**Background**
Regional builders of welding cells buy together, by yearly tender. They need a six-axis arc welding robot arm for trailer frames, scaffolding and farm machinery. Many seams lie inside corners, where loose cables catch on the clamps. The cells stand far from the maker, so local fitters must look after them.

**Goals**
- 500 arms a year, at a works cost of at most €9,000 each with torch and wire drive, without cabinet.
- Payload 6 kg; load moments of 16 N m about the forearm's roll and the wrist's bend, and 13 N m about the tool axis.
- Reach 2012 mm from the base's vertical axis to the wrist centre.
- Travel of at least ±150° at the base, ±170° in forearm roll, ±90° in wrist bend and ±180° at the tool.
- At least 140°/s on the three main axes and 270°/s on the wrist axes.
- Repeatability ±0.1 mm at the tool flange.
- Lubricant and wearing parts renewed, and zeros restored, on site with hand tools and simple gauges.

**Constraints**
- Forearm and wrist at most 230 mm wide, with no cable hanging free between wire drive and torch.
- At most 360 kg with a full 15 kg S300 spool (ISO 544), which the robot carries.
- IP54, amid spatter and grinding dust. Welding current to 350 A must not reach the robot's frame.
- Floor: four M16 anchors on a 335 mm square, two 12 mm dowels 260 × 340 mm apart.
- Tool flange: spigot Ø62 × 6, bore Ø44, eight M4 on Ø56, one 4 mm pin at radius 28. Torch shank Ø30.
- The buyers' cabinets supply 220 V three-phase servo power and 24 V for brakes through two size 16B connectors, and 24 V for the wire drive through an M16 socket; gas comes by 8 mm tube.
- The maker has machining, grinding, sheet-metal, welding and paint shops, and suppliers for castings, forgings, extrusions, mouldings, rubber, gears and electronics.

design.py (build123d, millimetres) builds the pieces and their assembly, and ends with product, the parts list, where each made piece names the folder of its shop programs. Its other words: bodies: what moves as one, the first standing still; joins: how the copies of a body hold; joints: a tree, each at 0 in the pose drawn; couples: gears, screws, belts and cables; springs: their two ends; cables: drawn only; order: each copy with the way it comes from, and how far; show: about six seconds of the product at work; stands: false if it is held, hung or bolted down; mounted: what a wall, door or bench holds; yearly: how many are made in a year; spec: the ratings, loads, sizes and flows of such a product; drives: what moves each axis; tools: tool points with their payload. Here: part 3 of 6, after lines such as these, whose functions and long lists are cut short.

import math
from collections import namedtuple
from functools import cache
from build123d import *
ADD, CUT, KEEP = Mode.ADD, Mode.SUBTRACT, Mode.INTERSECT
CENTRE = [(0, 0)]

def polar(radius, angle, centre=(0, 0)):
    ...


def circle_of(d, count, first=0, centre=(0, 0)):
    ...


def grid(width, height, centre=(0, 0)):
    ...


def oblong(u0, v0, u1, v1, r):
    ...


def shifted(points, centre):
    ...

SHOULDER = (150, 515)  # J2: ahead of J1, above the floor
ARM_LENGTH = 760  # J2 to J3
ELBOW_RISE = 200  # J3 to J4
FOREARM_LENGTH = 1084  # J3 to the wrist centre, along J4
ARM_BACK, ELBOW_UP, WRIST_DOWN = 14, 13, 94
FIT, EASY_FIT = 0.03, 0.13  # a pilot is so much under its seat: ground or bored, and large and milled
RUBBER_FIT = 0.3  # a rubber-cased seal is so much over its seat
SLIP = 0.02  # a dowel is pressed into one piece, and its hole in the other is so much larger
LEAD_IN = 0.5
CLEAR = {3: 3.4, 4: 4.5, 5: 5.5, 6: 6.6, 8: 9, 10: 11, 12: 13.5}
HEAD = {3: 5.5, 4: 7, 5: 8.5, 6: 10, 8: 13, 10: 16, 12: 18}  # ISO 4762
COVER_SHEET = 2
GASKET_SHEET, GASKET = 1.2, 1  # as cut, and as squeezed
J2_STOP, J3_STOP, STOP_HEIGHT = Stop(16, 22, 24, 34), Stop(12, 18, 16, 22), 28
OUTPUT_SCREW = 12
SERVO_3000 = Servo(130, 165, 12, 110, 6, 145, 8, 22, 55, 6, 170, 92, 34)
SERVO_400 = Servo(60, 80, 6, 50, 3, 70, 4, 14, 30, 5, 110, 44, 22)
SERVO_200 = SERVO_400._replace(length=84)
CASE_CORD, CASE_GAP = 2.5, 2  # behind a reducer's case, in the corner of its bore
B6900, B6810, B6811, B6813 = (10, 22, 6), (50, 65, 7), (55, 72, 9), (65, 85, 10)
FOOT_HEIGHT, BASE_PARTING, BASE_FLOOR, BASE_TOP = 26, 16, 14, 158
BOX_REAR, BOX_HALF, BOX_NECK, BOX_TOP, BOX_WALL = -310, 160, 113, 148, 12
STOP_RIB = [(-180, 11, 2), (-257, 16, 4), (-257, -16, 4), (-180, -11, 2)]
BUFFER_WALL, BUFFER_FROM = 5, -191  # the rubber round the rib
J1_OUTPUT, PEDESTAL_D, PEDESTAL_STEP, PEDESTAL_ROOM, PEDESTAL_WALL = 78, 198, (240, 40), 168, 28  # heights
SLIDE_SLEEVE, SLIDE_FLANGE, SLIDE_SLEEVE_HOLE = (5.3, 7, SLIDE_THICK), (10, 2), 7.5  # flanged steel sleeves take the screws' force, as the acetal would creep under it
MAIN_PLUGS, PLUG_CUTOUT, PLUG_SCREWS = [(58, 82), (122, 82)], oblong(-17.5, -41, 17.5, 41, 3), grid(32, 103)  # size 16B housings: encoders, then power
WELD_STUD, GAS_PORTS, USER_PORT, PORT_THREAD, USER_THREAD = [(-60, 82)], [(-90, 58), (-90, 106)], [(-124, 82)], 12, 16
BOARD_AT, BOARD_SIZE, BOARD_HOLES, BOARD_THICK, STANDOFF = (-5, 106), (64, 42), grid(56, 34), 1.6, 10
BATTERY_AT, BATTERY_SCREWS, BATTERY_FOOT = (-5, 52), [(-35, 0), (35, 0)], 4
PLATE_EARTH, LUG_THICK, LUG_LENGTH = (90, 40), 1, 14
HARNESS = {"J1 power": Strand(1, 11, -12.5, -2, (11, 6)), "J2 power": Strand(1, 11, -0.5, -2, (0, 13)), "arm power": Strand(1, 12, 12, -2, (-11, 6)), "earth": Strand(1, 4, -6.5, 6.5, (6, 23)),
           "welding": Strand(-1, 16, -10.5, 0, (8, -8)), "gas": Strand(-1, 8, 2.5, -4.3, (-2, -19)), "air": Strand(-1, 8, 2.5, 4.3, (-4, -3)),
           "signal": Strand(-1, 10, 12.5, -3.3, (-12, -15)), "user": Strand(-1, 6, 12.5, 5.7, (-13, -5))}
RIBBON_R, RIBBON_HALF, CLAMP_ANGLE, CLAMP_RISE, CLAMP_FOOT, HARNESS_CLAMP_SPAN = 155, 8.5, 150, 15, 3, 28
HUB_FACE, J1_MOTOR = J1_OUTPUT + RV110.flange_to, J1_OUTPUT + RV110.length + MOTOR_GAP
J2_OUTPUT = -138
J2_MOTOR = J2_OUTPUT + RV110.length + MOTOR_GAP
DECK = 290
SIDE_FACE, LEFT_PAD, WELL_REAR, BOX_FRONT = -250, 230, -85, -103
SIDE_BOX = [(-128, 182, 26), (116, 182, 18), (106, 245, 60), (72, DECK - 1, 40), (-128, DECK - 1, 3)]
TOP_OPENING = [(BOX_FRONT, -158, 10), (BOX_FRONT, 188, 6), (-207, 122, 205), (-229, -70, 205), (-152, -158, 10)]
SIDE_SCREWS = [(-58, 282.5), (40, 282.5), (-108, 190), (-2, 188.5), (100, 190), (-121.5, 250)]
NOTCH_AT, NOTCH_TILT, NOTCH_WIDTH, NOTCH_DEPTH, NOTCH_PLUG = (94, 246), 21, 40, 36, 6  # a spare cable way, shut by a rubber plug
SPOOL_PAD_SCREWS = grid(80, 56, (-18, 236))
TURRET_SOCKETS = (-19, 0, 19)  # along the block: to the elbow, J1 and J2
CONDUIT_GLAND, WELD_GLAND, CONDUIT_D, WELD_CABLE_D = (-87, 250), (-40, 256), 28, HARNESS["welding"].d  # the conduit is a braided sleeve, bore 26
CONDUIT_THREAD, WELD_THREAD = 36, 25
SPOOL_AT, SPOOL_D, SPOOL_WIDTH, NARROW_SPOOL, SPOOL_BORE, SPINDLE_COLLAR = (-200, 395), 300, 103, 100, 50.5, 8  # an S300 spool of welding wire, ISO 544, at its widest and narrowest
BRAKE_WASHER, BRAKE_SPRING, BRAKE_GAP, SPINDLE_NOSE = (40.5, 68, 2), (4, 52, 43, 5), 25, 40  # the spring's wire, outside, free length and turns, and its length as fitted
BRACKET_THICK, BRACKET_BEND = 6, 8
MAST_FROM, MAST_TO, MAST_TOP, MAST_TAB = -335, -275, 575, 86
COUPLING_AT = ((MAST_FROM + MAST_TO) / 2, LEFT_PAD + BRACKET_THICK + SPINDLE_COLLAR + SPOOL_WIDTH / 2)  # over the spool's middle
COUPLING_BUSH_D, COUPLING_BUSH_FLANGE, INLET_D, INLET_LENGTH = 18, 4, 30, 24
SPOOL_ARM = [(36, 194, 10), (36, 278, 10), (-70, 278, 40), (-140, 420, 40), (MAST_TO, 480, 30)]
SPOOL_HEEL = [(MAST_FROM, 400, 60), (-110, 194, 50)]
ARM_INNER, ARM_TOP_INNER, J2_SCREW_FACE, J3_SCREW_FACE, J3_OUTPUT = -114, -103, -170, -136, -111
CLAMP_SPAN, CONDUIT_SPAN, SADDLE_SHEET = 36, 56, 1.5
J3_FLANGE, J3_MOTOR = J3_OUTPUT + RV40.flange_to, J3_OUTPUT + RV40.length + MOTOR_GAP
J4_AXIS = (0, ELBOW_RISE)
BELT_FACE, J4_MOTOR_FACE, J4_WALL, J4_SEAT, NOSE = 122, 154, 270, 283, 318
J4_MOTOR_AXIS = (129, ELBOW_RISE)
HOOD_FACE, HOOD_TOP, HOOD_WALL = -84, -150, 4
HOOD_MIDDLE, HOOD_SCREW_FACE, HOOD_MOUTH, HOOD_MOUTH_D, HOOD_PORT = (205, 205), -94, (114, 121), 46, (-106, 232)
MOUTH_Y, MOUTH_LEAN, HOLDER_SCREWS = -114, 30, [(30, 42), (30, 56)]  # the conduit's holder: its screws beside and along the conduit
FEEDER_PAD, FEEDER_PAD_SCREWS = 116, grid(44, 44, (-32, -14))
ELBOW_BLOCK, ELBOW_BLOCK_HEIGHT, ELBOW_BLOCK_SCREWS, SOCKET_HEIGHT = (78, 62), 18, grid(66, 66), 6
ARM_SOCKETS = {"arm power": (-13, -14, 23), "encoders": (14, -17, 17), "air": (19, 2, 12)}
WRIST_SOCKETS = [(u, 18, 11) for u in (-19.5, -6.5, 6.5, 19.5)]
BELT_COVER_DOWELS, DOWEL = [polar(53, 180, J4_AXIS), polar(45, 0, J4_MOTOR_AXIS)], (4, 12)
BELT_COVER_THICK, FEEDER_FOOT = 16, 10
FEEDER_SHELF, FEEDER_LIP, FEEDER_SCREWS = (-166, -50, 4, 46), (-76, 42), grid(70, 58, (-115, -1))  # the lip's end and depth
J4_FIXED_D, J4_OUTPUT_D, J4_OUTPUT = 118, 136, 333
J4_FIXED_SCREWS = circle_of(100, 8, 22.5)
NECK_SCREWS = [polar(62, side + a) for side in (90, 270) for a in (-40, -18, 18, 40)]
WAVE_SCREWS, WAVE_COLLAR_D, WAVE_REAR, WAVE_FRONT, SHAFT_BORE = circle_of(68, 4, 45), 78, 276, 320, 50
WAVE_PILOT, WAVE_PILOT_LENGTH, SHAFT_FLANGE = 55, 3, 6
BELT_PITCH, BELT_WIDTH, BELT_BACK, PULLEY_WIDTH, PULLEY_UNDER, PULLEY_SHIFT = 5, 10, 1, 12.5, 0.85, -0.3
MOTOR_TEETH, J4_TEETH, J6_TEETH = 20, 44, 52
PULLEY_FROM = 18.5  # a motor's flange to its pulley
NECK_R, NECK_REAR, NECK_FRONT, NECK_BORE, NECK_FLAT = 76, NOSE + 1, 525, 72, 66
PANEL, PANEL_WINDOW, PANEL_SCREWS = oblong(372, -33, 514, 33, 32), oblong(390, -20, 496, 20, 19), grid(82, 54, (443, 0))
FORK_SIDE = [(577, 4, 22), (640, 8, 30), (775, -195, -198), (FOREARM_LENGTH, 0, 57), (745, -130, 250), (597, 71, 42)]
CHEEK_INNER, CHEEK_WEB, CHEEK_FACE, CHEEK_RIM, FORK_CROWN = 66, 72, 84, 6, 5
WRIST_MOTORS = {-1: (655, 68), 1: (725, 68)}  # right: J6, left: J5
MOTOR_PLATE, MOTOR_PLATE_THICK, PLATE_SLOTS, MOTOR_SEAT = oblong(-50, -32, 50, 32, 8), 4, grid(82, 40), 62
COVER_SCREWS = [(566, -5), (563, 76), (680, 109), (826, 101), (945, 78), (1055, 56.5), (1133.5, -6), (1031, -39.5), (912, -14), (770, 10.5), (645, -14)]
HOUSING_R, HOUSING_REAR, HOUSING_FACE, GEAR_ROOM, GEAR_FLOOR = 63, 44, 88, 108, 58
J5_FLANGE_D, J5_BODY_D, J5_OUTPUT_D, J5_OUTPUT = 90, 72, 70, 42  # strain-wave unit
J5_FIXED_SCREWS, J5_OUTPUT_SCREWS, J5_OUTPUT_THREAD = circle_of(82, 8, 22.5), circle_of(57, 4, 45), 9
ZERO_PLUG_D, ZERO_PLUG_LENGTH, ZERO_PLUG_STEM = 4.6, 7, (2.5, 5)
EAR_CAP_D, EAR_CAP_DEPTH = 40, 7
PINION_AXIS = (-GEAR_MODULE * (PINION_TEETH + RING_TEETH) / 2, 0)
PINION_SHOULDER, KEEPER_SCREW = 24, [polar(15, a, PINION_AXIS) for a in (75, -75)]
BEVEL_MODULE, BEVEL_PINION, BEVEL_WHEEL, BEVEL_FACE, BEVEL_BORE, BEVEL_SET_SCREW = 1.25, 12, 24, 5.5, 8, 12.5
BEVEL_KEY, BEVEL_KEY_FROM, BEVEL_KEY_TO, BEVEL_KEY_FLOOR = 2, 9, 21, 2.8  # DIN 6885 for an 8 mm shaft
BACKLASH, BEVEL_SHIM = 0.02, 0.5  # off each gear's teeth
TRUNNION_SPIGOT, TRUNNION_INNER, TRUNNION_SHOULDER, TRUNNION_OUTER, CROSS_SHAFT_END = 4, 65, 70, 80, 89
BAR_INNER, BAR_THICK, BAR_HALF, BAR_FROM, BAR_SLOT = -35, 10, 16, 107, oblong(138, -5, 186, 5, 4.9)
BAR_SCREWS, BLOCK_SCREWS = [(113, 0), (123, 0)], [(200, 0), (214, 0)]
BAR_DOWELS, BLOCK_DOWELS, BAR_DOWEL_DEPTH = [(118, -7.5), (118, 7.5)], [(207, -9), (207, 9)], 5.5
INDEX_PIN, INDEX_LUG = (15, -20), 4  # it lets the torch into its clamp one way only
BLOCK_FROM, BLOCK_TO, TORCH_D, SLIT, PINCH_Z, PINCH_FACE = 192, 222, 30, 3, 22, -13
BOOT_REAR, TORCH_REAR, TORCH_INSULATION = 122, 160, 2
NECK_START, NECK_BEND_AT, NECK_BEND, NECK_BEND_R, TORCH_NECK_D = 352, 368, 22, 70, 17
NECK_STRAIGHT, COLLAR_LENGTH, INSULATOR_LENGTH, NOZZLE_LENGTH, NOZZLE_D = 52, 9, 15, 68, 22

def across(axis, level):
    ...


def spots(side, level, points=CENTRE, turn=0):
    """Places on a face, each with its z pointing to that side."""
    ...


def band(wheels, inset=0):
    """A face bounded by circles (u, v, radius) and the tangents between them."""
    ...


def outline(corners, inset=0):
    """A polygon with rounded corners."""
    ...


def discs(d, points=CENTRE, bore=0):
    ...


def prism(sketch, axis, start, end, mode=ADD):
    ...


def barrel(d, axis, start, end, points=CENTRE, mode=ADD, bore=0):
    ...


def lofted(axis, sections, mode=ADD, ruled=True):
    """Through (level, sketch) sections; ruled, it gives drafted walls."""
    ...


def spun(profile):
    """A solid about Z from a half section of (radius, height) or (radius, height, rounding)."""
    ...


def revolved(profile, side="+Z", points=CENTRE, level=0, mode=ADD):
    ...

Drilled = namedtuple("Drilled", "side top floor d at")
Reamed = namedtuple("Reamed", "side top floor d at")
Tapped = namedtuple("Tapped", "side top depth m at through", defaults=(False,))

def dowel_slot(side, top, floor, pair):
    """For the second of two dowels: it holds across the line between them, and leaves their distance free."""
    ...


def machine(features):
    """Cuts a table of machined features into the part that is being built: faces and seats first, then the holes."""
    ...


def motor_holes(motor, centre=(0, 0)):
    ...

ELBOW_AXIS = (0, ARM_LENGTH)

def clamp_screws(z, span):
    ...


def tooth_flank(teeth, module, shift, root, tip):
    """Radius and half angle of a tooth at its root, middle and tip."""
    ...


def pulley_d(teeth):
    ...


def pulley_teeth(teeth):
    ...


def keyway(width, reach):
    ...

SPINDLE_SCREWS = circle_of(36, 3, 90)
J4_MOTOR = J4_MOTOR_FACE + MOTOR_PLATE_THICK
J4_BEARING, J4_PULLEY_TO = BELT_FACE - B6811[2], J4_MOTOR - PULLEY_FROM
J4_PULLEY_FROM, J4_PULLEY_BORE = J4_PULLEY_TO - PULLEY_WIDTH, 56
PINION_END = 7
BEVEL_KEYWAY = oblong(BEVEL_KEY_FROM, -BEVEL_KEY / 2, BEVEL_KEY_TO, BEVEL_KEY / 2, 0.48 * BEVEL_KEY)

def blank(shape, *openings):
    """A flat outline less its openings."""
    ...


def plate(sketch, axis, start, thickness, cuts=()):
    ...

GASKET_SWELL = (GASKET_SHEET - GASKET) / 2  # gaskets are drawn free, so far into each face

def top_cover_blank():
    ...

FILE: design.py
def top_gasket_blank():
    return blank(top_cover_blank(), outline(TOP_OPENING))


def make_top_gasket():
    return plate(top_gasket_blank(), "Z", DECK - GASKET_SWELL, GASKET_SHEET)


SIDE_COVER_INNER = SIDE_FACE - GASKET
SIDE_COVER_OUTER = SIDE_COVER_INNER - COVER_SHEET


def side_gasket_blank():
    return blank(outline(SIDE_BOX), outline(SIDE_BOX, 13), discs(5.2, SIDE_SCREWS))


def make_side_gasket():
    return plate(side_gasket_blank(), "Y", SIDE_COVER_INNER - GASKET_SWELL, GASKET_SHEET)


def notch_plug_blank():
    return outline(oblong(-NOTCH_WIDTH / 2 - 0.3, -0.3, NOTCH_WIDTH / 2 + 0.3, NOTCH_DEPTH, 0.5))


def make_notch_plug():
    return plate(notch_plug_blank(), "X", -NOTCH_PLUG / 2, NOTCH_PLUG)


def j1_buffer_blank():
    return blank(outline(STOP_RIB, -BUFFER_WALL), outline(STOP_RIB), outline(oblong(BUFFER_FROM, -50, 0, 50, 0)))


def make_j1_buffer():
    """It lies round the base's rib, whose taper keeps it on, and takes the turret's tab."""
    return plate(j1_buffer_blank(), "Z", BOX_TOP, BASE_TOP - BOX_TOP)

def side_cover_blank():
    return blank(outline(SIDE_BOX), discs(CLEAR[5], SIDE_SCREWS), discs(CONDUIT_THREAD + 0.5, [CONDUIT_GLAND]), discs(WELD_THREAD + 0.5, [WELD_GLAND]))


def make_side_cover():
    return plate(side_cover_blank(), "Y", SIDE_COVER_OUTER, COVER_SHEET)


def neck_panel_blank():
    return blank(outline(PANEL), discs(CLEAR[4], PANEL_SCREWS))


def make_neck_panel():
    return plate(neck_panel_blank(), "Y", NECK_FLAT, COVER_SHEET)


def cover_gasket_blank():
    return blank(band(FORK_SIDE), blank(band(FORK_SIDE, CHEEK_RIM), discs(12, COVER_SCREWS)), discs(CLEAR[4], COVER_SCREWS))


def make_cover_gasket():
    return plate(cover_gasket_blank(), "Y", CHEEK_FACE - GASKET_SWELL, GASKET_SHEET)


MOTOR_PLATE_CUTS = [Tapped("+Z", MOTOR_PLATE_THICK, MOTOR_PLATE_THICK, SERVO_400.screw, motor_holes(SERVO_400), True)]


def motor_plate_blank():
    slots = [band([(x - 2, y, CLEAR[4] / 2), (x + 2, y, CLEAR[4] / 2)]) for x, y in PLATE_SLOTS]
    return blank(outline(MOTOR_PLATE), discs(SERVO_400.pilot_d + 0.3), *slots)


def make_motor_plate():
    """It slides in its slots to tension the belt."""
    return plate(motor_plate_blank(), "Z", 0, MOTOR_PLATE_THICK, MOTOR_PLATE_CUTS)


def torch_bar_blank():
    return blank(outline(oblong(BAR_FROM, -BAR_HALF, BLOCK_TO, BAR_HALF, 5)), outline(BAR_SLOT))


TORCH_BAR_CUTS = [Drilled("+Z", BAR_INNER, BAR_INNER - BAR_THICK - 0.5, CLEAR[5], BAR_SCREWS + BLOCK_SCREWS),
                  Reamed("+Z", BAR_INNER, BAR_INNER - BAR_THICK - 0.5, DOWEL[0], [BAR_DOWELS[0], BLOCK_DOWELS[0]]),  # light press fits in both pieces: the bar stays on for good
                  *(dowel_slot("+Z", BAR_INNER, BAR_INNER + BAR_DOWEL_DEPTH - DOWEL[1] - 1, pair) for pair in (BAR_DOWELS, BLOCK_DOWELS))]


def make_torch_bar():
    return plate(torch_bar_blank(), "Z", BAR_INNER - BAR_THICK, BAR_THICK, TORCH_BAR_CUTS)


def bend_section(centre, quadrant):
    """A quarter ring of the brackets' sheet about the bend's axis."""
    with BuildSketch() as section:
        add(discs(2 * (BRACKET_BEND + BRACKET_THICK), [centre], 2 * BRACKET_BEND))
        add(outline(shifted(oblong(0, 0, 50 * quadrant[0], 50 * quadrant[1], 0), centre)), mode=KEEP)
    return section.sketch


MAST_BEND = (LEFT_PAD + BRACKET_THICK + BRACKET_BEND, MAST_TOP - BRACKET_THICK - BRACKET_BEND)


def spool_bracket_blank(top, r=0):
    return blank(outline([*SPOOL_ARM, (MAST_TO, top, r), (MAST_FROM, top, r), *SPOOL_HEEL]), discs(CLEAR[8], SPOOL_PAD_SCREWS + shifted(SPINDLE_SCREWS, SPOOL_AT)))


def make_spool_bracket():
    with BuildPart() as bracket:
        prism(spool_bracket_blank(MAST_BEND[1]), "Y", LEFT_PAD, LEFT_PAD + BRACKET_THICK)
        prism(bend_section(MAST_BEND, (-1, 1)), "X", MAST_FROM, MAST_TO)
        tab = [(MAST_FROM, MAST_BEND[0], 0), (MAST_TO, MAST_BEND[0], 0), (MAST_TO, LEFT_PAD + MAST_TAB, 8), (MAST_FROM, LEFT_PAD + MAST_TAB, 8)]
        prism(blank(outline(tab), discs(COUPLING_BUSH_D + 0.5, [COUPLING_AT])), "Z", MAST_TOP - BRACKET_THICK, MAST_TOP)
    return bracket.part


SHELF_TOP = FEEDER_PAD + BRACKET_THICK
SHELF_BEND = (FEEDER_SHELF[3], FEEDER_PAD - BRACKET_BEND)
FEEDER_BRACKET_CUTS = [Tapped("+Z", SHELF_TOP, BRACKET_THICK, 6, FEEDER_SCREWS, True)]


def feeder_bracket_blank(lip_edge, r=0):
    rear, right, front, left = FEEDER_SHELF
    corners = [(rear, right, 8), (front, right, 8), (front, left - 12, 8), (FEEDER_LIP[0], left - 12, 4), (FEEDER_LIP[0], lip_edge, r), (rear, lip_edge, r)]
    return blank(outline(corners), discs(CLEAR[6], FEEDER_PAD_SCREWS))


def make_feeder_bracket():
    with BuildPart() as bracket:
        prism(feeder_bracket_blank(SHELF_BEND[0]), "Z", FEEDER_PAD, SHELF_TOP)
        prism(bend_section(SHELF_BEND, (1, 1)), "X", FEEDER_SHELF[0], FEEDER_LIP[0])
        lip = [(FEEDER_SHELF[0], SHELF_TOP - FEEDER_LIP[1], 8), (FEEDER_LIP[0], SHELF_TOP - FEEDER_LIP[1], 8), (FEEDER_LIP[0], SHELF_BEND[1], 0), (FEEDER_SHELF[0], SHELF_BEND[1], 0)]
        prism(outline(lip), "Y", SHELF_BEND[0] + BRACKET_BEND, SHELF_BEND[0] + BRACKET_BEND + BRACKET_THICK)
        machine(FEEDER_BRACKET_CUTS)
    return bracket.part


def make_battery_board():
    """It feeds the six encoders from the battery while the cabinet is off."""
    width, height = BOARD_SIZE
    return plate(blank(outline(oblong(-width / 2, -height / 2, width / 2, height / 2, 0)), discs(3.2, BOARD_HOLES)), "Z", 0, BOARD_THICK)


# ================================================================ Bought: fasteners, bearings, seals
SOCKET = {3: 2.5, 4: 3, 5: 4, 6: 5, 8: 6, 10: 8, 12: 10}


def hexagon(across_flats):
    with BuildSketch() as sketch:
        RegularPolygon(across_flats / 2, 6, major_radius=False)
    return sketch.sketch


@cache
def make_screw(size):
    """ISO 4762 cap screw, ISO 7380 button screw or ISO 4026 set screw, named as in "ISO4762 M4x12"."""
    standard, thread = size.split(" M")
    m, length = map(int, thread.split("x"))
    head = {"ISO4762": [(HEAD[m] / 2, 0), (HEAD[m] / 2, 0.9 * m), (0.44 * HEAD[m], m)], "ISO7380": [(0.95 * m, 0), (0.95 * m, 0.1 * m), (0.75 * m, 0.4 * m), (0.42 * m, 0.55 * m)], "ISO4026": []}[standard]
    top = head[-1][1] if head else 0
    key = {"ISO4762": SOCKET[m], "ISO7380": 0.6 * m, "ISO4026": m / 2}[standard]
    with BuildPart() as screw:
        revolved([(0, -length), (0.4 * m, -length), (m / 2, 0.1 * m - length), (m / 2, 0), *head, (0, top)])
        prism(hexagon(key), "Z", top - (0.55 if standard == "ISO4762" else 0.35) * m, top, CUT)
    return screw.part


@cache
def make_ring(bore, outside, width):
    """A washer, shim or lock ring."""
    with BuildPart() as ring:
        barrel(outside, "Z", 0, width, bore=bore)
    return ring.part


@cache
def make_shaft_seal(shaft, outside, width):
    """Drawn free: its lip inside the shaft's diameter, its case over the seat's."""
    heel, lip, case = shaft / 2 + 0.4, shaft / 2 - 1.2, (outside + RUBBER_FIT) / 2
    return spun([(heel, 0), (case, 0), (case, width), (heel, width), (lip, width / 2)])


def make_grommet(port, wall, leads):
    """Split, with a hole that grips each lead; the wall's face is at z = 0."""
    with BuildPart() as grommet:
        prism(band(port, -4), "Z", 0, 3)
        prism(band(port), "Z", -wall, 0)
        lofted("Z", [(-wall - 2, band(port, -0.5)), (-wall, band(port, -2))])
        prism(band(port, 2.5), "Z", -wall - 2, 0, CUT)
        for u, v, d in leads:
            barrel(d, "Z", 0, 3, [(u, v)], CUT)
    return grommet.part


def round_port(d):
    return [(u, 0, d / 2 - 0.1) for u in (-0.1, 0.1)]


@cache
def make_earth_lug(m):
    """A ring terminal, its barrel toward +y."""
    with BuildPart() as lug:
        prism(band([(0, 0, m), (0, LUG_LENGTH - 3, 2)]), "Z", 0, LUG_THICK)
        barrel(4, "Y", m + 2, LUG_LENGTH, [(0, 2.1)])
        barrel(m + 0.3, "Z", 0, LUG_THICK, mode=CUT)
    return lug.part


@cache
def make_thin_nut(m, across_flats, height):
    with BuildPart() as nut:
        prism(blank(hexagon(across_flats), discs(m)), "Z", 0, height)
    return nut.part


def raceway(bearing, play=0):
    """The inner ring's outside, with the groove in which the balls run."""
    bore, outside, width = bearing
    r = bore / 2 + 0.16 * (outside - bore) + play
    return [(r, 0.3), (r, 0.3 * width + play), (r - 0.6, 0.4 * width + play), (r - 0.6, 0.6 * width - play), (r, 0.7 * width - play), (r, width - 0.3)]


@cache
def make_inner_ring(bearing):
    bore, _, width = bearing
    (r, _), *groove, _ = raceway(bearing)
    return spun([(bore / 2, 0), (r, 0), *groove, (r, width), (bore / 2, width)])


@cache
def make_outer_ring(bearing):
    """With the balls and the two seals, which stand back from the faces."""
    bore, outside, width = bearing
    lip = outside / 2 - 0.16 * (outside - bore)
    return spun([(lip, 0), (outside / 2, 0), (outside / 2, width), (lip, width), (lip, width - 0.3), *raceway(bearing, 0.02)[::-1], (lip, 0.3)])


@cache
def make_o_ring(bore, cord):
    with BuildPart() as ring:
        Torus((bore + cord) / 2, cord / 2)
    return ring.part


def case_ring(rv):
    return rv.pilot_d - 6, CASE_CORD


def make_ear_cap():
    """A rubber-cased cup, drawn free."""
    r = (EAR_CAP_D + RUBBER_FIT) / 2
    return spun([(0, 0), (r - 0.4, 0), (r, 0.4), (r, EAR_CAP_DEPTH), (r - 1.2, EAR_CAP_DEPTH), (r - 1.2, 1.5), (0, 1.5)])


def make_zero_plug():
    """It shuts the hole of J5's zero pin, which opens into the belt's room, and is pulled by its stem; drawn free."""
    r, (stem_d, stem) = ZERO_PLUG_D / 2, ZERO_PLUG_STEM
    return spun([(0, -ZERO_PLUG_LENGTH), (r - LEAD_IN, -ZERO_PLUG_LENGTH), (r, 2 - ZERO_PLUG_LENGTH), (r, 0), (stem_d / 2, 0), (stem_d / 2, stem), (0, stem)])


def make_rod(d, length):
    """A dowel pin, or another plain round piece."""
    edge = min(d / 10, 0.4)
    return spun([(0, 0), (d / 2 - edge, 0), (d / 2, edge), (d / 2, length - edge), (d / 2 - edge, length), (0, length)])


def make_slide_sleeve():
    (bore, d, length), (flange_d, flange) = SLIDE_SLEEVE, SLIDE_FLANGE
    with BuildPart() as sleeve:
        barrel(d, "Z", 0, length, bore=bore)
        barrel(flange_d, "Z", length, length + flange, bore=bore)
    return sleeve.part


def make_eye_bolt():
    """DIN 580, M16."""
    with BuildPart() as eye:
        revolved([(0, -27), (8, -27), (8, 0), (17.5, 0), (17.5, 3), (10, 11), (0, 11)])
        with Locations((0, 0, 31.5)):
            Torus(24.5, 7, rotation=(90, 0, 0))
    return eye.part


@cache
def make_stop_post(stop):
    screw, core, collar = stop.screw / 2, stop.core_d / 2, stop.sleeve_d / 2
    with BuildPart() as post:
        revolved([(0, -stop.thread), (screw, -stop.thread), (screw, 0), (collar, 0), (collar, 4), (core, 4), (core, STOP_HEIGHT, 1), (0, STOP_HEIGHT)])
        prism(hexagon(core), "Z", STOP_HEIGHT - 8, STOP_HEIGHT, CUT)
    return post.part


@cache
def make_stop_sleeve(stop):
    return spun([(stop.core_d / 2, 4), (stop.sleeve_d / 2, 4), (stop.sleeve_d / 2, STOP_HEIGHT - 1, 1), (stop.core_d / 2, STOP_HEIGHT - 1)])


def make_brake_spring():  # as fitted; its closed ends have the pitch of the rest
    wire, outside, _, turns = BRAKE_SPRING
    with BuildPart() as spring:
        with BuildLine():
            coil = Helix(BRAKE_GAP / turns, BRAKE_GAP, (outside - wire) / 2)
        with BuildSketch(Plane(coil @ 0, z_dir=coil % 0)):
            Circle(wire / 2)
        sweep(is_frenet=True)
        barrel(outside + wire, "Z", 0, BRAKE_GAP, mode=KEEP)
    return spring.part


@cache
def make_harness_clamp(side):
    """A block with a split rubber insert, on a foot; it grips each line of a ribbon. x points away from J1."""
    with BuildPart() as clamp:
        prism(outline(oblong(-12, -HARNESS_CLAMP_SPAN / 2 - 6, 12, HARNESS_CLAMP_SPAN / 2 + 6, 4)), "Z", 0, CLAMP_FOOT)
        prism(outline(oblong(-19.5, 0, 19.5, CLAMP_RISE + 11, 1)), "Y", -7, 7)
        for strand in HARNESS.values():
            if strand.side == side:
                barrel(strand.d, "Y", -8, 8, [(strand.out, CLAMP_RISE + strand.inward)], CUT)
        barrel(CLEAR[5], "Z", 0, CLAMP_FOOT, [(0, way * HARNESS_CLAMP_SPAN / 2) for way in (1, -1)], CUT)
    return clamp.part


def make_conduit_holder():
    """It grips the conduit, and its bell mouth fills the hood's notch; z runs along the conduit."""
    r, mouth, (beside, first), (_, last) = CONDUIT_D / 2, HOOD_MOUTH_D / 2 - 1.5, *HOLDER_SCREWS
    with BuildPart() as holder:
        prism(outline(oblong(-4, first - 7, beside + 6, last + 6, 3)), "Y", HOOD_FACE - 4, HOOD_FACE)
        prism(outline(oblong(-4, first - 7, 12, last, 0)), "Y", MOUTH_Y, HOOD_FACE - 4)
        revolved([(0, -4), (mouth, -4, 1), (mouth, 24), (r + 4, last), (0, last)], points=[(0, MOUTH_Y)])
        revolved([(0, -4), (mouth - 2, -4), (r, 20, 30), (r, last), (0, last)], points=[(0, MOUTH_Y)], mode=CUT)
        barrel(CLEAR[5], "Y", HOOD_FACE - 4, HOOD_FACE, HOLDER_SCREWS, CUT)
    return holder.part


@cache
def make_saddle(cable_d, span):
    """A two-hole cable saddle."""
    r, rise, sheet = cable_d / 2 + 0.1, cable_d / 2, SADDLE_SHEET
    with BuildPart() as saddle:
        prism(outline(oblong(-span / 2 - 7, -7, span / 2 + 7, 7, 3)), "Z", 0, sheet)
        prism(outline([(-r - sheet, 0, 0), (r + sheet, 0, 0), (r + sheet, rise + r + sheet, r + sheet - 0.1), (-r - sheet, rise + r + sheet, r + sheet - 0.1)]), "Y", -7, 7)
        prism(outline([(-r, -1, 0), (r, -1, 0), (r, rise + r, r - 0.1), (-r, rise + r, r - 0.1)]), "Y", -8, 8, CUT)
        barrel(CLEAR[5], "Z", 0, sheet, clamp_screws(0, span), CUT)
    return saddle.part


# ================================================================ Bought: servo motors
# The flange face is at z = 0, the shaft points up, the sockets stand on +y.
def brake_from(motor):
    return -round(0.68 * motor.length)


def power_socket(motor):
    return (0, motor.frame / 2 + 18, 22 - motor.length) if motor.frame > 100 else (9, motor.frame / 2 - 3, -motor.length - 9)


def signal_socket(motor):
    return (0, motor.cap_d / 2 + 16, -motor.length - motor.cap_length / 2) if motor.frame > 100 else (-9, motor.frame / 2 - 3, -motor.length - 9)


@cache
def make_stator(motor):
    half, holes = motor.frame / 2, motor_holes(motor)
    relief = motor.circle / math.sqrt(8) - HEAD[motor.screw] / 2 - 1.5
    with BuildPart() as stator:
        prism(outline(oblong(-half, -half, half, half, 0)), "Z", -motor.length, 0)
        barrel(motor.corners, "Z", -motor.length, 0, mode=KEEP)
        for u, v in grid(2, 2):
            prism(outline(oblong(u * relief, v * relief, u * 2 * half, v * 2 * half, HEAD[motor.screw] / 2)), "Z", -motor.length, -motor.flange, CUT)
        ribs = [polar(math.hypot(half, step * half), quarter + math.degrees(math.atan(step))) for quarter in (0, 90, 180, 270) for step in (-0.5, -0.36, 0.36, 0.5)]
        barrel(motor.frame / 30, "Z", 0.1 * motor.frame - motor.length, -motor.flange - 0.05 * motor.frame, ribs, CUT)
        barrel(motor.pilot_d - FIT, "Z", 0, motor.pilot_length)
        barrel(CLEAR[motor.screw], "Z", -motor.flange, 0, holes, CUT)
        bore, rotor, brake = motor.shaft_d / 2 + 0.02, 0.25 * motor.frame, 0.37 * motor.frame
        revolved([(0, motor.pilot_length), (bore, motor.pilot_length), (bore, -motor.flange), (rotor, -motor.flange), (rotor, brake_from(motor) + 7), (bore, brake_from(motor) + 7),
                  (bore, brake_from(motor)), (brake, brake_from(motor)), (brake, -motor.length), (0, -motor.length)], mode=CUT)
        _, y, z = power_socket(motor)
        if motor.frame > 100:
            prism(outline(oblong(-17, z - 17, 17, z + 17, 3)), "Y", half - 1, half + 4)
            barrel(26, "Y", half, y, [(0, z)])
    return stator.part


@cache
def make_rotor(motor):
    """With its magnets and the shaft's parallel key; the shaft's end is tapped."""
    shaft, drum, tail = (motor.shaft_d - 0.01) / 2, 0.25 * motor.frame - 0.6, -motor.length - motor.cap_length / 2
    with BuildPart() as rotor:
        revolved([(0, tail), (shaft, tail), (shaft, brake_from(motor) + 7.2), (drum, brake_from(motor) + 7.2), (drum, -motor.flange - 0.2), (shaft, -motor.flange - 0.2),
                  (shaft, motor.shaft_length - LEAD_IN), (shaft - LEAD_IN, motor.shaft_length), (0, motor.shaft_length)])
        prism(keyway(motor.key - 0.02, key_top(motor)), "Z", 0.3 * motor.shaft_length, motor.shaft_length - 2)
        if motor.frame > 100:
            barrel(6, "Z", motor.shaft_length - 18, motor.shaft_length, mode=CUT)
    return rotor.part


def key_top(motor):
    return motor.shaft_d / 2 + 0.4 * motor.key


@cache
def make_brake(motor):
    """Spring-applied, released by 24 V: coil body, armature and pressure plate."""
    r, bore, rear, front = 0.37 * motor.frame, motor.shaft_d / 2 + 0.3, -motor.length, brake_from(motor)
    return spun([(bore, rear), (r, rear), (r, front - 9), (r - 3, front - 9), (r - 3, front - 4), (r, front - 4), (r, front), (bore, front)])


@cache
def make_encoder(motor):
    """The absolute encoder in its cap."""
    r, front, rear, plate_r = motor.cap_d / 2, -motor.length, -motor.length - motor.cap_length, 0.37 * motor.frame + 2
    with BuildPart() as cap:
        revolved([(0, rear), (r, rear, 0.1 * r), (r, front - 4), (plate_r, front - 4), (plate_r, front), (motor.shaft_d / 2 + 0.3, front),
                  (motor.shaft_d / 2 + 0.3, front - motor.cap_length / 2 - 1), (0, front - motor.cap_length / 2 - 1)])
        _, y, z = signal_socket(motor)
        if motor.frame > 100:
            barrel(20, "Y", r - 4, y, [(0, z)])
        else:
            prism(outline(oblong(-15, r - 6, 15, y, 1)), "Z", z - 6, front - 2)
    return cap.part


# The output face is at z = 0 and the motor lies above.
INPUT_D, INPUT_GEAR_D, ECCENTRIC = 34, 36, 1.5


def rv_levels(rv):
    """Where the first main bearing, the two discs and the second main bearing begin."""
    first = rv.nose + 8
    return first, first + rv.bearing + 1, first + rv.bearing + rv.disc + 2, first + rv.bearing + 2 * rv.disc + 3


def rv_race(rv):
    return rv.pilot_d - 38, rv.pilot_d - 14


def crank_d(rv):
    return round(rv.output_d / 7.5)


def make_rv_case(rv):
    pilot, seat = (rv.pilot_d - FIT) / 2, rv_race(rv)[1] / 2
    _, discs_from, _, second = rv_levels(rv)
    with BuildPart() as case:
        revolved([(seat, rv.nose), (pilot, rv.nose), (pilot, rv.flange_from), (rv.flange_d / 2, rv.flange_from), (rv.flange_d / 2, rv.flange_to), (pilot, rv.flange_to), (pilot, rv.length - 1),
                  (pilot - 1, rv.length), (seat, rv.length), (seat, second), (seat - 3, second), (seat - 3, discs_from - 1), (seat, discs_from - 1)])
        barrel(5, "Z", discs_from, second - 1, circle_of(2 * seat - 6, 40))
        barrel(CLEAR[rv.case_screw], "Z", rv.flange_from, rv.flange_to, rv.case_holes, CUT)
    return case.part


def make_rv_carrier(rv):
    """Output flange, posts and hold flange."""
    first, discs_from, _, second = rv_levels(rv)
    output, journal, bore = (rv.output_d - FIT) / 2, rv_race(rv)[0] / 2 - 0.02, INPUT_GEAR_D / 2 + 0.5
    with BuildPart() as carrier:
        revolved([(0, 0), (output - 1, 0), (output, 1), (output, first - 0.05), (journal, first - 0.05), (journal, discs_from - 1), (bore, discs_from - 1), (bore, 8), (0, 8)])
        barrel(crank_d(rv), "Z", discs_from - 2, second + 1, rv.posts)
        top = second + rv.bearing + 0.05
        revolved([(bore, second), (journal, second), (journal, top), (journal + 3, top), (journal + 3, top + 1.5), (bore, top + 1.5)])
        barrel(crank_d(rv), "Z", 10, top + 2, rv.cranks, CUT)
        barrel(OUTPUT_SCREW, "Z", 0, 22, rv.output_holes, CUT)
        barrel(6, "Z", 0, discs_from - 1, [rv.drain], CUT)
    return carrier.part


def make_rv_disc(rv, way):
    with BuildPart() as disc:
        barrel(rv_race(rv)[1] - 12 - 2 * ECCENTRIC, "Z", 0, rv.disc, [(way * ECCENTRIC, 0)], bore=INPUT_D + 8)
        barrel(crank_d(rv) + 4, "Z", 0, rv.disc, shifted(rv.cranks, (way * ECCENTRIC, 0)), CUT)
        barrel(crank_d(rv) + 7, "Z", 0, rv.disc, shifted(rv.posts, (way * ECCENTRIC, 0)), CUT)
    return disc.part


def make_rv_crank(rv):
    """With two opposed eccentrics, and its spur gear."""
    _, lower, upper, _ = rv_levels(rv)
    with BuildPart() as crank:
        barrel(crank_d(rv), "Z", 10, rv.length - 11)
        for way, start in ((1, lower), (-1, upper)):
            barrel(crank_d(rv) + 4, "Z", start, start + rv.disc, [(way * ECCENTRIC, 0)])
        barrel(2 * math.hypot(*rv.cranks[0]) - INPUT_GEAR_D - 0.6, "Z", rv.length - 12, rv.length - 3)
    return crank.part


@cache
def make_input_gear():
    """Keyed on the motor's shaft, in the motor's frame."""
    motor = SERVO_3000
    end = motor.shaft_length
    with BuildPart() as pinion:
        revolved([(motor.shaft_d / 2, 8), (INPUT_D / 2, 8), (INPUT_D / 2, 19), (INPUT_GEAR_D / 2, 19), (INPUT_GEAR_D / 2, 32), (INPUT_D / 2, 32), (INPUT_D / 2, end + 6),
                  (CLEAR[6] / 2, end + 6), (CLEAR[6] / 2, end), (motor.shaft_d / 2, end)])
        prism(keyway(motor.key, key_top(motor) + 0.2), "Z", 8, end, CUT)
    return pinion.part


def make_j4_circular_spline():
    """The fixed part, with the inner race of the crossed-roller bearing."""
    outer = (J4_FIXED_D - FIT) / 2
    with BuildPart() as spline:
        revolved([(41.5, J4_SEAT), (outer - 1, J4_SEAT), (outer, J4_SEAT + 1), (outer, 314), (54, 314), (54, 317), (56, 317), (56, 325), (41.5, 325)], "+X")
        barrel(6, "X", J4_SEAT, J4_SEAT + 15, J4_FIXED_SCREWS, CUT)
    return spline.part


def make_j4_flexspline():
    """The output ring, with the thin hat that the wave generator flexes."""
    outer = (J4_OUTPUT_D - FIT) / 2
    with BuildPart() as spline:
        revolved([(40.2, J4_SEAT + 3), (41.2, J4_SEAT + 3), (41.2, 325.05), (56.03, 325.05), (56.03, 316.95), (54.5, 316.95), (54.5, 314.5), (outer, 314.5), (outer, J4_OUTPUT - 1),
                  (outer - 1, J4_OUTPUT), (40.2, J4_OUTPUT)], "+X")
        barrel(5, "X", J4_OUTPUT - 14, J4_OUTPUT, NECK_SCREWS, CUT)
    return spline.part


def make_j4_wave_generator():
    """Cam and flexible bearing on a hollow shaft, whose flange stands behind the unit and takes the drive shaft's spigot."""
    shaft, flange_to = 29.5, J4_SEAT + 2
    with BuildPart() as wave:
        revolved([(WAVE_PILOT / 2, WAVE_REAR + LEAD_IN), (WAVE_PILOT / 2 + LEAD_IN, WAVE_REAR), (WAVE_COLLAR_D / 2, WAVE_REAR), (WAVE_COLLAR_D / 2, flange_to), (shaft, flange_to), (shaft, J4_SEAT + 4),
                  (40.17, J4_SEAT + 4), (40.17, J4_SEAT + 18), (shaft, J4_SEAT + 18), (shaft, WAVE_FRONT), (SHAFT_BORE / 2, WAVE_FRONT), (SHAFT_BORE / 2, WAVE_REAR + WAVE_PILOT_LENGTH + 0.5),
                  (WAVE_PILOT / 2, WAVE_REAR + WAVE_PILOT_LENGTH + 0.5)], "+X")
        barrel(4, "X", WAVE_REAR, flange_to, WAVE_SCREWS, CUT)
    return wave.part


J5_RING_TO, J5_FLANGE_FACE = J5_OUTPUT + 12, CHEEK_WEB + 5


def make_j5_circular_spline():
    outer = (J5_OUTPUT_D - FIT) / 2
    with BuildPart() as spline:
        revolved([(22, J5_OUTPUT), (outer - LEAD_IN, J5_OUTPUT), (outer, J5_OUTPUT + LEAD_IN), (outer, J5_RING_TO), (24, J5_RING_TO), (24, 65), (22, 65)], "+Y")
        barrel(5, "Y", J5_OUTPUT, J5_OUTPUT + J5_OUTPUT_THREAD, J5_OUTPUT_SCREWS, CUT)
    return spline.part


def make_j5_flexspline():
    """With the unit's housing and the outer race of its crossed-roller bearing."""
    body = (J5_BODY_D - FIT) / 2
    with BuildPart() as spline:
        revolved([(21.1, J5_OUTPUT + 2), (21.8, J5_OUTPUT + 2), (21.8, 65.05), (24.03, 65.05), (24.03, J5_RING_TO + 1), (body, J5_RING_TO + 1), (body, CHEEK_WEB), (J5_FLANGE_D / 2, CHEEK_WEB),
                  (J5_FLANGE_D / 2, J5_FLANGE_FACE), (10.02, J5_FLANGE_FACE), (10.02, 68), (21.1, 68)], "+Y")
        barrel(CLEAR[3], "Y", CHEEK_WEB, J5_FLANGE_FACE, J5_FIXED_SCREWS, CUT)
    return spline.part


def make_j5_wave_generator():
    shaft, end = (SERVO_200.shaft_d - 0.01) / 2, MOTOR_SEAT + SERVO_200.shaft_length
    with BuildPart() as wave:
        revolved([(0, J5_OUTPUT + 3), (21.07, J5_OUTPUT + 3), (21.07, J5_OUTPUT + 11), (12, J5_OUTPUT + 11), (12, 67.95), (10, 67.95), (10, MOTOR_SEAT + PULLEY_FROM),
                  (shaft, MOTOR_SEAT + PULLEY_FROM), (shaft, end), (0, end)], "+Y")
        prism(keyway(SERVO_200.key - 0.02, key_top(SERVO_200)), "Y", MOTOR_SEAT + PULLEY_FROM, end - 2)
    return wave.part


# ================================================================ Bought: pulleys, belts, bevel gears
SET_SCREW_TOP = key_top(SERVO_200) + 4


@cache
def make_small_pulley():
    """T5, 20 teeth, two flanges, with a set screw over the key."""
    with BuildPart() as pulley:
        prism(pulley_teeth(MOTOR_TEETH), "Z", 1, PULLEY_WIDTH - 1)
        for start in (0, PULLEY_WIDTH - 1):
            barrel(pulley_d(MOTOR_TEETH) + 5, "Z", start, start + 1)
        barrel(SERVO_200.shaft_d, "Z", 0, PULLEY_WIDTH, mode=CUT)
        prism(keyway(SERVO_200.key, key_top(SERVO_200) + 0.2), "Z", 0, PULLEY_WIDTH, CUT)
        barrel(4, "X", 0, 20, [(0, PULLEY_WIDTH / 2)], CUT)
    return pulley.part


def make_j4_pulley():
    with BuildPart() as pulley:
        prism(blank(pulley_teeth(J4_TEETH), discs(J4_PULLEY_BORE)), "X", J4_PULLEY_FROM, J4_PULLEY_TO)
    return pulley.part


J6_PULLEY_FROM, J6_PULLEY_TO = TRUNNION_OUTER + 1, MOTOR_SEAT + PULLEY_FROM + PULLEY_WIDTH
J6_HUB_FACE, J6_KEY, J6_KEY_REACH = CROSS_SHAFT_END + 0.5, 3, 6.4  # DIN 6885 for a 10 mm shaft


def make_j6_pulley():
    with BuildPart() as pulley:
        prism(blank(pulley_teeth(J6_TEETH), discs(B6900[0]), keyway(J6_KEY, J6_KEY_REACH)), "Z", J6_PULLEY_FROM, J6_PULLEY_TO)
        barrel(64, "Z", J6_HUB_FACE, J6_PULLEY_TO, mode=CUT)
    return pulley.part


def make_belt(axis, middle, small_at, large_at, large_teeth):
    """The belt's back, lying on the tips of both pulleys."""
    wheels = [(*small_at, pulley_d(MOTOR_TEETH) / 2 + 0.02), (*large_at, pulley_d(large_teeth) / 2 + 0.02)]
    return plate(blank(band(wheels, -BELT_BACK), band(wheels)), axis, middle - BELT_WIDTH / 2, BELT_WIDTH)


def bevel_teeth(teeth, mate):
    """A straight bevel gear's toothed cone, its apex at the origin and a tooth on +x."""
    cone, reach = math.atan2(teeth, mate), BEVEL_MODULE * math.hypot(teeth, mate) / 2
    back, toe = BEVEL_MODULE * teeth / 2 / math.cos(cone), 1 - BEVEL_FACE / reach
    along, out = Vector(math.sin(cone), 0, math.cos(cone)), Vector(math.cos(cone), 0, -math.sin(cone))
    flank = tooth_flank(teeth / math.cos(cone), BEVEL_MODULE, 0, back - 1.5 * BEVEL_MODULE, back + 0.9 * BEVEL_MODULE)
    rising, falling = ([polar(r, way * half, (-back, 0)) for r, half in flank] for way in (-1, 1))
    faces = []
    for size in (toe, 1):
        with BuildSketch(Plane(along * reach * size, x_dir=out, z_dir=along)) as section:
            with BuildLine():
                ThreePointArc(*(Vector(at) * size for at in rising))
                Line(Vector(rising[-1]) * size, Vector(falling[-1]) * size)
                ThreePointArc(*(Vector(at) * size for at in reversed(falling)))
                Line(Vector(falling[0]) * size, Vector(rising[0]) * size)
            make_face()
        faces.append(section.sketch)
    with BuildPart() as tooth:
        loft(faces, ruled=True)
    root, heel = along * (reach - 0.05) - out * 1.2 * BEVEL_MODULE, along * (reach - 0.05) - out * 2.2 * BEVEL_MODULE
    with BuildPart() as gear_cone:
        revolved([(0, root.Z * (toe + 0.01)), (root.X * (toe + 0.01), root.Z * (toe + 0.01)), (root.X, root.Z), (heel.X, heel.Z), (0, heel.Z)])
        with PolarLocations(0, teeth):
            add(tooth.part)
    return gear_cone.part


BEVEL_KEY_TOP = BEVEL_KEY_FLOOR + BEVEL_KEY


def make_bevel_wheel():
    hub_end = PINION_SHOULDER - BEVEL_SHIM
    with BuildPart() as wheel:
        add(bevel_teeth(BEVEL_WHEEL, BEVEL_PINION), rotation=(0, 0, 180 / BEVEL_WHEEL))
        revolved([(0, PINION_END), (8, PINION_END), (8, 16), (6.5, 16), (6.5, hub_end), (0, hub_end)])
        barrel(BEVEL_BORE, "Z", 0, hub_end, mode=CUT)
        prism(keyway(BEVEL_KEY, -BEVEL_KEY_TOP - 0.2), "Z", 0, hub_end, CUT)
        barrel(3, "X", -9, 0, [(0, BEVEL_SET_SCREW)], CUT)
    return wheel.part


def make_bevel_key():
    return plate(outline(BEVEL_KEYWAY, 0.01), "Y", -BEVEL_KEY_TOP, BEVEL_KEY)


def make_bevel_pinion():
    """Cut on its shaft, which is the J6 cross shaft; about Z, measured outward from the wrist's middle."""
    apex, shaft, shoulder = -PINION_AXIS[0], B6900[0] / 2, TRUNNION_INNER - BEVEL_SHIM
    with BuildPart() as pinion:
        with Locations((0, 0, apex)):
            add(bevel_teeth(BEVEL_PINION, BEVEL_WHEEL))
        revolved([(0, apex + 12), (4, apex + 12), (4, shoulder - 0.7), (6.3, shoulder - 0.7), (6.3, shoulder), (shaft + 0.005, shoulder), (shaft + 0.005, TRUNNION_OUTER),
                  (shaft - 0.005, TRUNNION_OUTER), (shaft - 0.005, CROSS_SHAFT_END), (0, CROSS_SHAFT_END)])
        prism(outline(oblong(J6_KEY_REACH - 0.2 - J6_KEY, -J6_KEY / 2, 8, J6_KEY / 2, 0)), "Z", J6_PULLEY_FROM + 0.5, J6_PULLEY_FROM + 6.5, CUT)
        barrel(4, "Z", CROSS_SHAFT_END - 9, CROSS_SHAFT_END, mode=CUT)
    return pinion.part


def make_pulley_key():
    return plate(outline(oblong(J6_KEY_REACH - 0.2 - J6_KEY, -J6_KEY / 2, J6_KEY_REACH - 0.2, J6_KEY / 2, 0)), "Z", J6_PULLEY_FROM + 0.5, 6)


# ================================================================ Bought: plugs, glands, battery
@cache
def make_main_plug(pins):
    """A size 16B bulkhead housing with two latches and an insert of pins or of sockets, each with its own coding pins; the plate's outer face is at z = 0."""
    poles = [(x, 6.4 * (row - 4.5)) for x in (-10.5, -3.5, 3.5, 10.5) for row in range(10)]
    with BuildPart() as plug:
        prism(outline(oblong(-21.7, -57, 21.7, 57, 4)), "Z", 0, 4)
        prism(outline(oblong(-21, -46.5, 21, 46.5, 5)), "Z", 4, 29)
        prism(outline(oblong(-17, -40, 17, 40, 3)), "Z", -14, 0)
        prism(outline(oblong(-18, -43, 18, 43, 3)), "Z", 16, 29, CUT)
        if pins:
            barrel(2.5, "Z", 16, 26, poles)
        else:
            prism(outline(oblong(-15, -33, 15, 33, 2)), "Z", 16, 27)
            barrel(1.8, "Z", 18, 27, poles, CUT)
        barrel(4, "Z", 16, 28, grid(27, 77.5)[pins::2])
        for end in (-1, 1):
            latch = band([(end * 24, 14, 6), (end * 44, 36, 4)])
            prism(latch, "X", 20, 25)
            prism(latch, "X", -25, -20)
            barrel(7, "X", -25, 25, [(end * 44, 36)])
        barrel(CLEAR[4], "Z", 0, 4, PLUG_SCREWS, CUT)
    return plug.part

@cache
def make_fitting(thread, body_d, length, bore, shank=16):
    """A gland, socket or coupling that a nut holds in a plate, whose outer face is at z = 0."""
    with BuildPart() as fitting:
        barrel(thread, "Z", -shank, 0)
        prism(hexagon(body_d), "Z", 0, 0.2 * length)
        revolved([(0, 0), (0.44 * body_d, 0), (0.44 * body_d, 0.35 * length), (body_d / 2, 0.35 * length), (body_d / 2, length, 0.12 * body_d), (0, length)])
        barrel(bore, "Z", -shank, length, mode=CUT)
    return fitting.part


WELD_STUD_D = 12


def make_weld_stud():
    return spun([(0, -16), (WELD_STUD_D / 2, -16), (WELD_STUD_D / 2, 50, 1), (0, 50)])


def make_weld_bush():
    """It keeps the welding current off the plate."""
    return spun([(WELD_STUD_D / 2, -16), (WELD_THREAD / 2, -16), (WELD_THREAD / 2, 0), (16, 0), (16, 18, 2), (WELD_STUD_D / 2, 18)])


def make_stud_boot():
    """Pushed over the bush, it covers the stud and the user's terminal; its end is a thin closed skin, to be pierced for the cable."""
    return spun([(15.8, 3), (19, 3), (19, 50, 6), (11, 74, 2), (0, 74), (0, 73), (9, 73), (16, 50, 4), (15.8, 18)])


def make_coupling_bush():
    """It keeps the wire's coupling, which is live, off the bracket."""
    bore, top = PORT_THREAD / 2, COUPLING_BUSH_FLANGE
    return spun([(bore, 0.5 - BRACKET_THICK), (COUPLING_BUSH_D / 2, 0.5 - BRACKET_THICK), (COUPLING_BUSH_D / 2, 0), (INLET_D / 2 + 2, 0), (INLET_D / 2 + 2, top, 1), (bore, top)])


def make_wire_inlet():
    """The coupling's nut, of plastic, with a bell mouth for the wire."""
    with BuildPart() as inlet:
        prism(hexagon(INLET_D - 3), "Z", 0, 8)
        barrel(INLET_D - 3.5, "Z", 8, INLET_LENGTH)
        revolved([(0, 0), (PORT_THREAD / 2, 0), (PORT_THREAD / 2, 12), (1.2, 12), (1.2, 15), (4, 20, 6), (INLET_D / 2 - 3, INLET_LENGTH), (0, INLET_LENGTH)], mode=CUT)
    return inlet.part


def make_elbow_junction():
    """With a gasket under its flange and a keyed plug in each socket; the leads of J3 and J4 leave by its underside."""
    flange, body = (size / 2 for size in ELBOW_BLOCK)
    top = ELBOW_BLOCK_HEIGHT + SOCKET_HEIGHT
    with BuildPart() as block:
        prism(outline(oblong(-flange, -flange, flange, flange, 6)), "Z", 0, 4)
        prism(outline(oblong(-body, -body, body, body, 12)), "Z", 0, ELBOW_BLOCK_HEIGHT)
        for u, v, d in [*ARM_SOCKETS.values(), *WRIST_SOCKETS]:
            barrel(d, "Z", ELBOW_BLOCK_HEIGHT, top, [(u, v)])
            barrel(d - 3, "Z", top, top + d / 2, [(u, v)])
            barrel(2, "Z", top, top + 2, [(u, v + d / 2 - 1.5)])
        barrel(CLEAR[4], "Z", 0, 4, ELBOW_BLOCK_SCREWS, CUT)
    return block.part


def make_junction(span, screw):
    """A block of keyed sockets, a plug in each, where the encoders' lines branch."""
    with BuildPart() as block:
        prism(outline(oblong(-span / 2 - 1.3 * screw, -2 * screw, span / 2 + 1.3 * screw, 2 * screw, 2)), "Z", 0, 4)
        prism(outline(oblong(-span / 2 + 1.3 * screw, -2 * screw, span / 2 - 1.3 * screw, 2 * screw, 2)), "Z", 0, junction_height(screw))
        barrel(CLEAR[screw], "Z", 0, 4, clamp_screws(0, span), CUT)
        for d, axis, face, places in ((16, "Z", junction_height(screw), [(u, 0) for u in TURRET_SOCKETS]), (20, "Y", 2 * screw, [(0, junction_height(screw) / 2)])):
            barrel(d, axis, face, face + SOCKET_HEIGHT, places)
            barrel(d - 3, axis, face + SOCKET_HEIGHT, face + SOCKET_HEIGHT + d / 2, places)
    return block.part


def junction_height(screw):
    return 4 * screw


def make_battery_pack():
    with BuildPart() as pack:
        prism(outline(oblong(-41, -8, 41, 8, 3)), "Z", 0, BATTERY_FOOT)
        prism(outline(oblong(-28, -17, 28, 17, 3)), "Z", 0, 8)
        barrel(14.5, "X", -25, 25, [(-8, 10), (8, 10)])
        barrel(CLEAR[4], "Z", 0, BATTERY_FOOT, BATTERY_SCREWS, CUT)
    return pack.part


# ================================================================ Bought: wire spool, wire drive, torch
def make_wire_spool():
    r, bore = SPOOL_D / 2, SPOOL_BORE / 2
    return spun([(bore, 0), (r, 0, 4), (r, SPOOL_WIDTH, 8), (75, SPOOL_WIDTH), (72, SPOOL_WIDTH - 5), (40, SPOOL_WIDTH - 5), (38, SPOOL_WIDTH), (bore, SPOOL_WIDTH)])


FEEDER_INLET, FEEDER_OUTLET, FEEDER_MOTOR, FEEDER_KNOB = -172, 8, (-32, 152), (-126, 0)
FEEDER_MOTOR_FROM, FEEDER_MOTOR_TO = 4, 70  # the live motor ends 32 short of the belt cover's screws
FEEDER_TIE_BOLTS, FEEDER_TIE_FROM = clamp_screws(0, 32), -4
FEED_ROLLS = [(x, ELBOW_RISE + way * 15) for x in (-108, -66) for way in (-1, 1)]


FOOT_TOP = SHELF_TOP + FEEDER_FOOT


def make_feeder_foot():
    """It insulates the live wire drive from the robot."""
    return plate(blank(outline(oblong(-160, -40, -70, 38, 5)), discs(CLEAR[6], FEEDER_SCREWS)), "Z", SHELF_TOP, FEEDER_FOOT)


def make_feeder_frame():
    """A four-roll wire drive: back plate, pressure arm, inlet guide, torch socket with the gas valve, and worm gear case."""
    with BuildPart() as frame:
        prism(outline([(-142, FOOT_TOP, 0), (-74, FOOT_TOP, 0), (-60, 140, 5), (-10, 140, 5), (-10, 234, 12), (-142, 234, 12)]), "Y", 6, 18)
        prism(outline(oblong(-136, 232, -52, 242, 4)), "Y", -8, 12)
        barrel(20, "X", FEEDER_INLET, -128, [J4_AXIS])
        barrel(34, "X", -46, FEEDER_OUTLET, [J4_AXIS])
        prism(outline(oblong(-54, 132, 0, 174, 12)), "Y", -56, 8)
        barrel(42, "X", -6, FEEDER_MOTOR_FROM, [FEEDER_MOTOR])
        barrel(4, "X", FEEDER_TIE_FROM - 1, FEEDER_MOTOR_FROM, shifted(FEEDER_TIE_BOLTS, FEEDER_MOTOR), CUT)
        barrel(12, "Y", -10, 6, FEED_ROLLS)
        revolved([(0, 0), (14.5, 0), (14.5, 4), (13.8, 5), (14.5, 6), (14.5, 10), (0, 10)], "+Y", FEED_ROLLS, -5)
        barrel(6, "Z", 240, 262, [FEEDER_KNOB])
        barrel(3, "X", FEEDER_INLET, FEEDER_OUTLET, [J4_AXIS], CUT)
    return frame.part


def make_feeder_motor():
    """Its two tie bolts go into the gear case."""
    with BuildPart() as motor:
        revolved([(0, FEEDER_MOTOR_FROM), (24, FEEDER_MOTOR_FROM), (27, FEEDER_MOTOR_FROM + 6), (27, FEEDER_MOTOR_TO, 4), (0, FEEDER_MOTOR_TO)])
        barrel(4, "Z", FEEDER_TIE_FROM, FEEDER_MOTOR_FROM, FEEDER_TIE_BOLTS)
    return motor.part


def make_feeder_knob():
    return spun([(3, 242), (6, 242), (6, 252), (10, 254), (11, 282, 3), (0, 282), (0, 266), (3, 266)])


def make_cable_boot():
    return spun([(0, BOOT_REAR), (19, BOOT_REAR), (19, 138), (15, 144), (14, TORCH_REAR), (8, TORCH_REAR), (8, TORCH_REAR - 14), (0, TORCH_REAR - 14)])


SHANK_R, SHANK_FROM, SHANK_TO = (TORCH_D - FIT) / 2, BLOCK_FROM - 5, BLOCK_TO + TORCH_INSULATION
CORE_R = TORCH_D / 2 - TORCH_INSULATION


def make_torch_sleeve():
    """It insulates the torch from its clamp, so that no welding current passes the wrist's bearings; its lug takes the index pin."""
    with BuildPart() as sleeve:
        revolved([(CORE_R, SHANK_FROM), (SHANK_R, SHANK_FROM), (SHANK_R, BLOCK_TO), (19, BLOCK_TO), (19, SHANK_TO), (CORE_R, SHANK_TO)])
        prism(band([(*INDEX_PIN, 5), (0.7 * INDEX_PIN[0], 0.7 * INDEX_PIN[1], 4)]), "Z", BLOCK_TO, SHANK_TO)
        barrel(10, "Z", BLOCK_TO, BLOCK_TO + INDEX_LUG, [INDEX_PIN])
        barrel(DOWEL[0] + SLIP, "Z", BLOCK_TO, BLOCK_TO + INDEX_LUG, [INDEX_PIN], CUT)
    return sleeve.part


def make_torch_body():
    with BuildPart() as body:
        revolved([(0, TORCH_REAR - 12), (8, TORCH_REAR - 12), (8, TORCH_REAR), (11, TORCH_REAR), (11, 170), (SHANK_R, 172), (SHANK_R, 184), (CORE_R, 184), (CORE_R, SHANK_TO), (19, SHANK_TO), (19, 243), (0, 243)])
        barrel(8, "Y", -20, -11, [(0, 178), (0, 233)], CUT)
    return body.part


def make_shock_sensor():
    with BuildPart() as sensor:
        prism(hexagon(46), "Z", 243, 280)
        barrel(51, "Z", 243, 280, mode=KEEP)
    return sensor.part


def make_sensor_boot():
    return spun([(0, 280), (21, 280), (21, 296, 2), (16, 301, 2), (19, 306, 2), (14, 311, 2), (16, 316, 2), (12, 322), (0, 322)])


def make_neck_clamp():
    with BuildPart() as clamp:
        prism(outline(oblong(-16, -24, 16, 16, 8)), "Z", 322, NECK_START)
        prism(outline(oblong(-1, -30, 1, -10, 0)), "Z", 330, NECK_START, CUT)
        barrel(9, "X", -21, 21, [(-17, 342)])
    return clamp.part


def along_neck(distance):
    """A place on the torch's straight end, in the torch's frame; the neck bends toward -y."""
    return Pos(0, -NECK_BEND_R, NECK_BEND_AT) * Rot(NECK_BEND, 0, 0) * Pos(0, NECK_BEND_R, distance)


def make_torch_neck():
    with BuildPart() as neck:
        barrel(TORCH_NECK_D, "Z", NECK_START, NECK_BEND_AT)
        revolve(across("Z", NECK_BEND_AT) * discs(TORCH_NECK_D), Axis((0, -NECK_BEND_R, NECK_BEND_AT), (1, 0, 0)), NECK_BEND)
        extrude(along_neck(0) * discs(TORCH_NECK_D), amount=NECK_STRAIGHT)
    return neck.part


def make_nozzle():
    """The gas nozzle, with the contact tip in it."""
    r = NOZZLE_D / 2
    return spun([(0.6, 0), (r, 0), (r, NOZZLE_LENGTH - 26), (r - 2, NOZZLE_LENGTH), (r - 3.5, NOZZLE_LENGTH), (r - 2, 20), (4, 20), (3, NOZZLE_LENGTH - 2), (0.6, NOZZLE_LENGTH - 2)])


# ================================================================ Where everything sits
FLOOR = Location()
ARM = Pos(SHOULDER[0], 0, SHOULDER[1]) * Rot(0, -ARM_BACK, 0)
ELBOW = ARM * Pos(0, 0, ARM_LENGTH) * Rot(0, -ELBOW_UP, 0)
FOREARM = ELBOW * Pos(0, 0, ELBOW_RISE)
FORK_END = FOREARM * Pos(FOREARM_LENGTH, 0, 0)
WRIST = FORK_END * Rot(0, WRIST_DOWN, 0)
PINION = WRIST * Pos(0, PINION_AXIS[0], 0)


def on(frame, side, level, points=CENTRE, turn=0):
    return [frame * place for place in spots(side, level, points, turn)]


def on_each(frames, side, level, points=CENTRE, turn=0):
    return [place for frame in frames for place in on(frame, side, level, points, turn)]


(CROSS_SHAFT,), (TORCH,) = on(WRIST, "-Y", 0), on(WRIST, "+X", 0)
RV110_CASES = on(FLOOR, "+Z", J1_OUTPUT) + on(FLOOR, "+Y", J2_OUTPUT, [SHOULDER])
RV110_CARRIERS = on(FLOOR, "+Z", J1_OUTPUT) + on(ARM, "+Y", J2_OUTPUT, turn=-90)
RV40_CASES, RV40_CARRIERS = on(ELBOW, "+Y", J3_OUTPUT), on(ARM, "+Y", J3_OUTPUT, [ELBOW_AXIS])
MOTORS_3000 = on(FLOOR, "-Z", J1_MOTOR, turn=180) + on(FLOOR, "-Y", J2_MOTOR, [SHOULDER], 90)
MOTORS_1300 = on(ELBOW, "-Y", J3_MOTOR, turn=-90)
MOTORS_400 = on(ELBOW, "-X", J4_MOTOR, [J4_MOTOR_AXIS])
WRIST_PLATES = on(FOREARM, "+Y", MOTOR_SEAT, [WRIST_MOTORS[1]]) + on(FOREARM, "-Y", -MOTOR_SEAT, [WRIST_MOTORS[-1]], 180)
MOTORS_200 = WRIST_PLATES
LARGE_MOTORS, SMALL_MOTORS = MOTORS_3000 + MOTORS_1300, MOTORS_400 + MOTORS_200
MOTOR_PLATES = on(ELBOW, "+X", J4_MOTOR_FACE, [J4_MOTOR_AXIS]) + WRIST_PLATES
SMALL_PULLEYS = on_each(SMALL_MOTORS, "+Z", PULLEY_FROM) + on(FORK_END, "+Y", MOTOR_SEAT + PULLEY_FROM)
BELT_MIDDLE = MOTOR_SEAT + PULLEY_FROM + PULLEY_WIDTH / 2
SMALL_BEARINGS = on(CROSS_SHAFT, "+Z", TRUNNION_INNER) + on(CROSS_SHAFT, "+Z", TRUNNION_OUTER - B6900[2]) + on(PINION, "+X", PINION_SHOULDER) + on(PINION, "+X", GEAR_FLOOR - B6900[2])
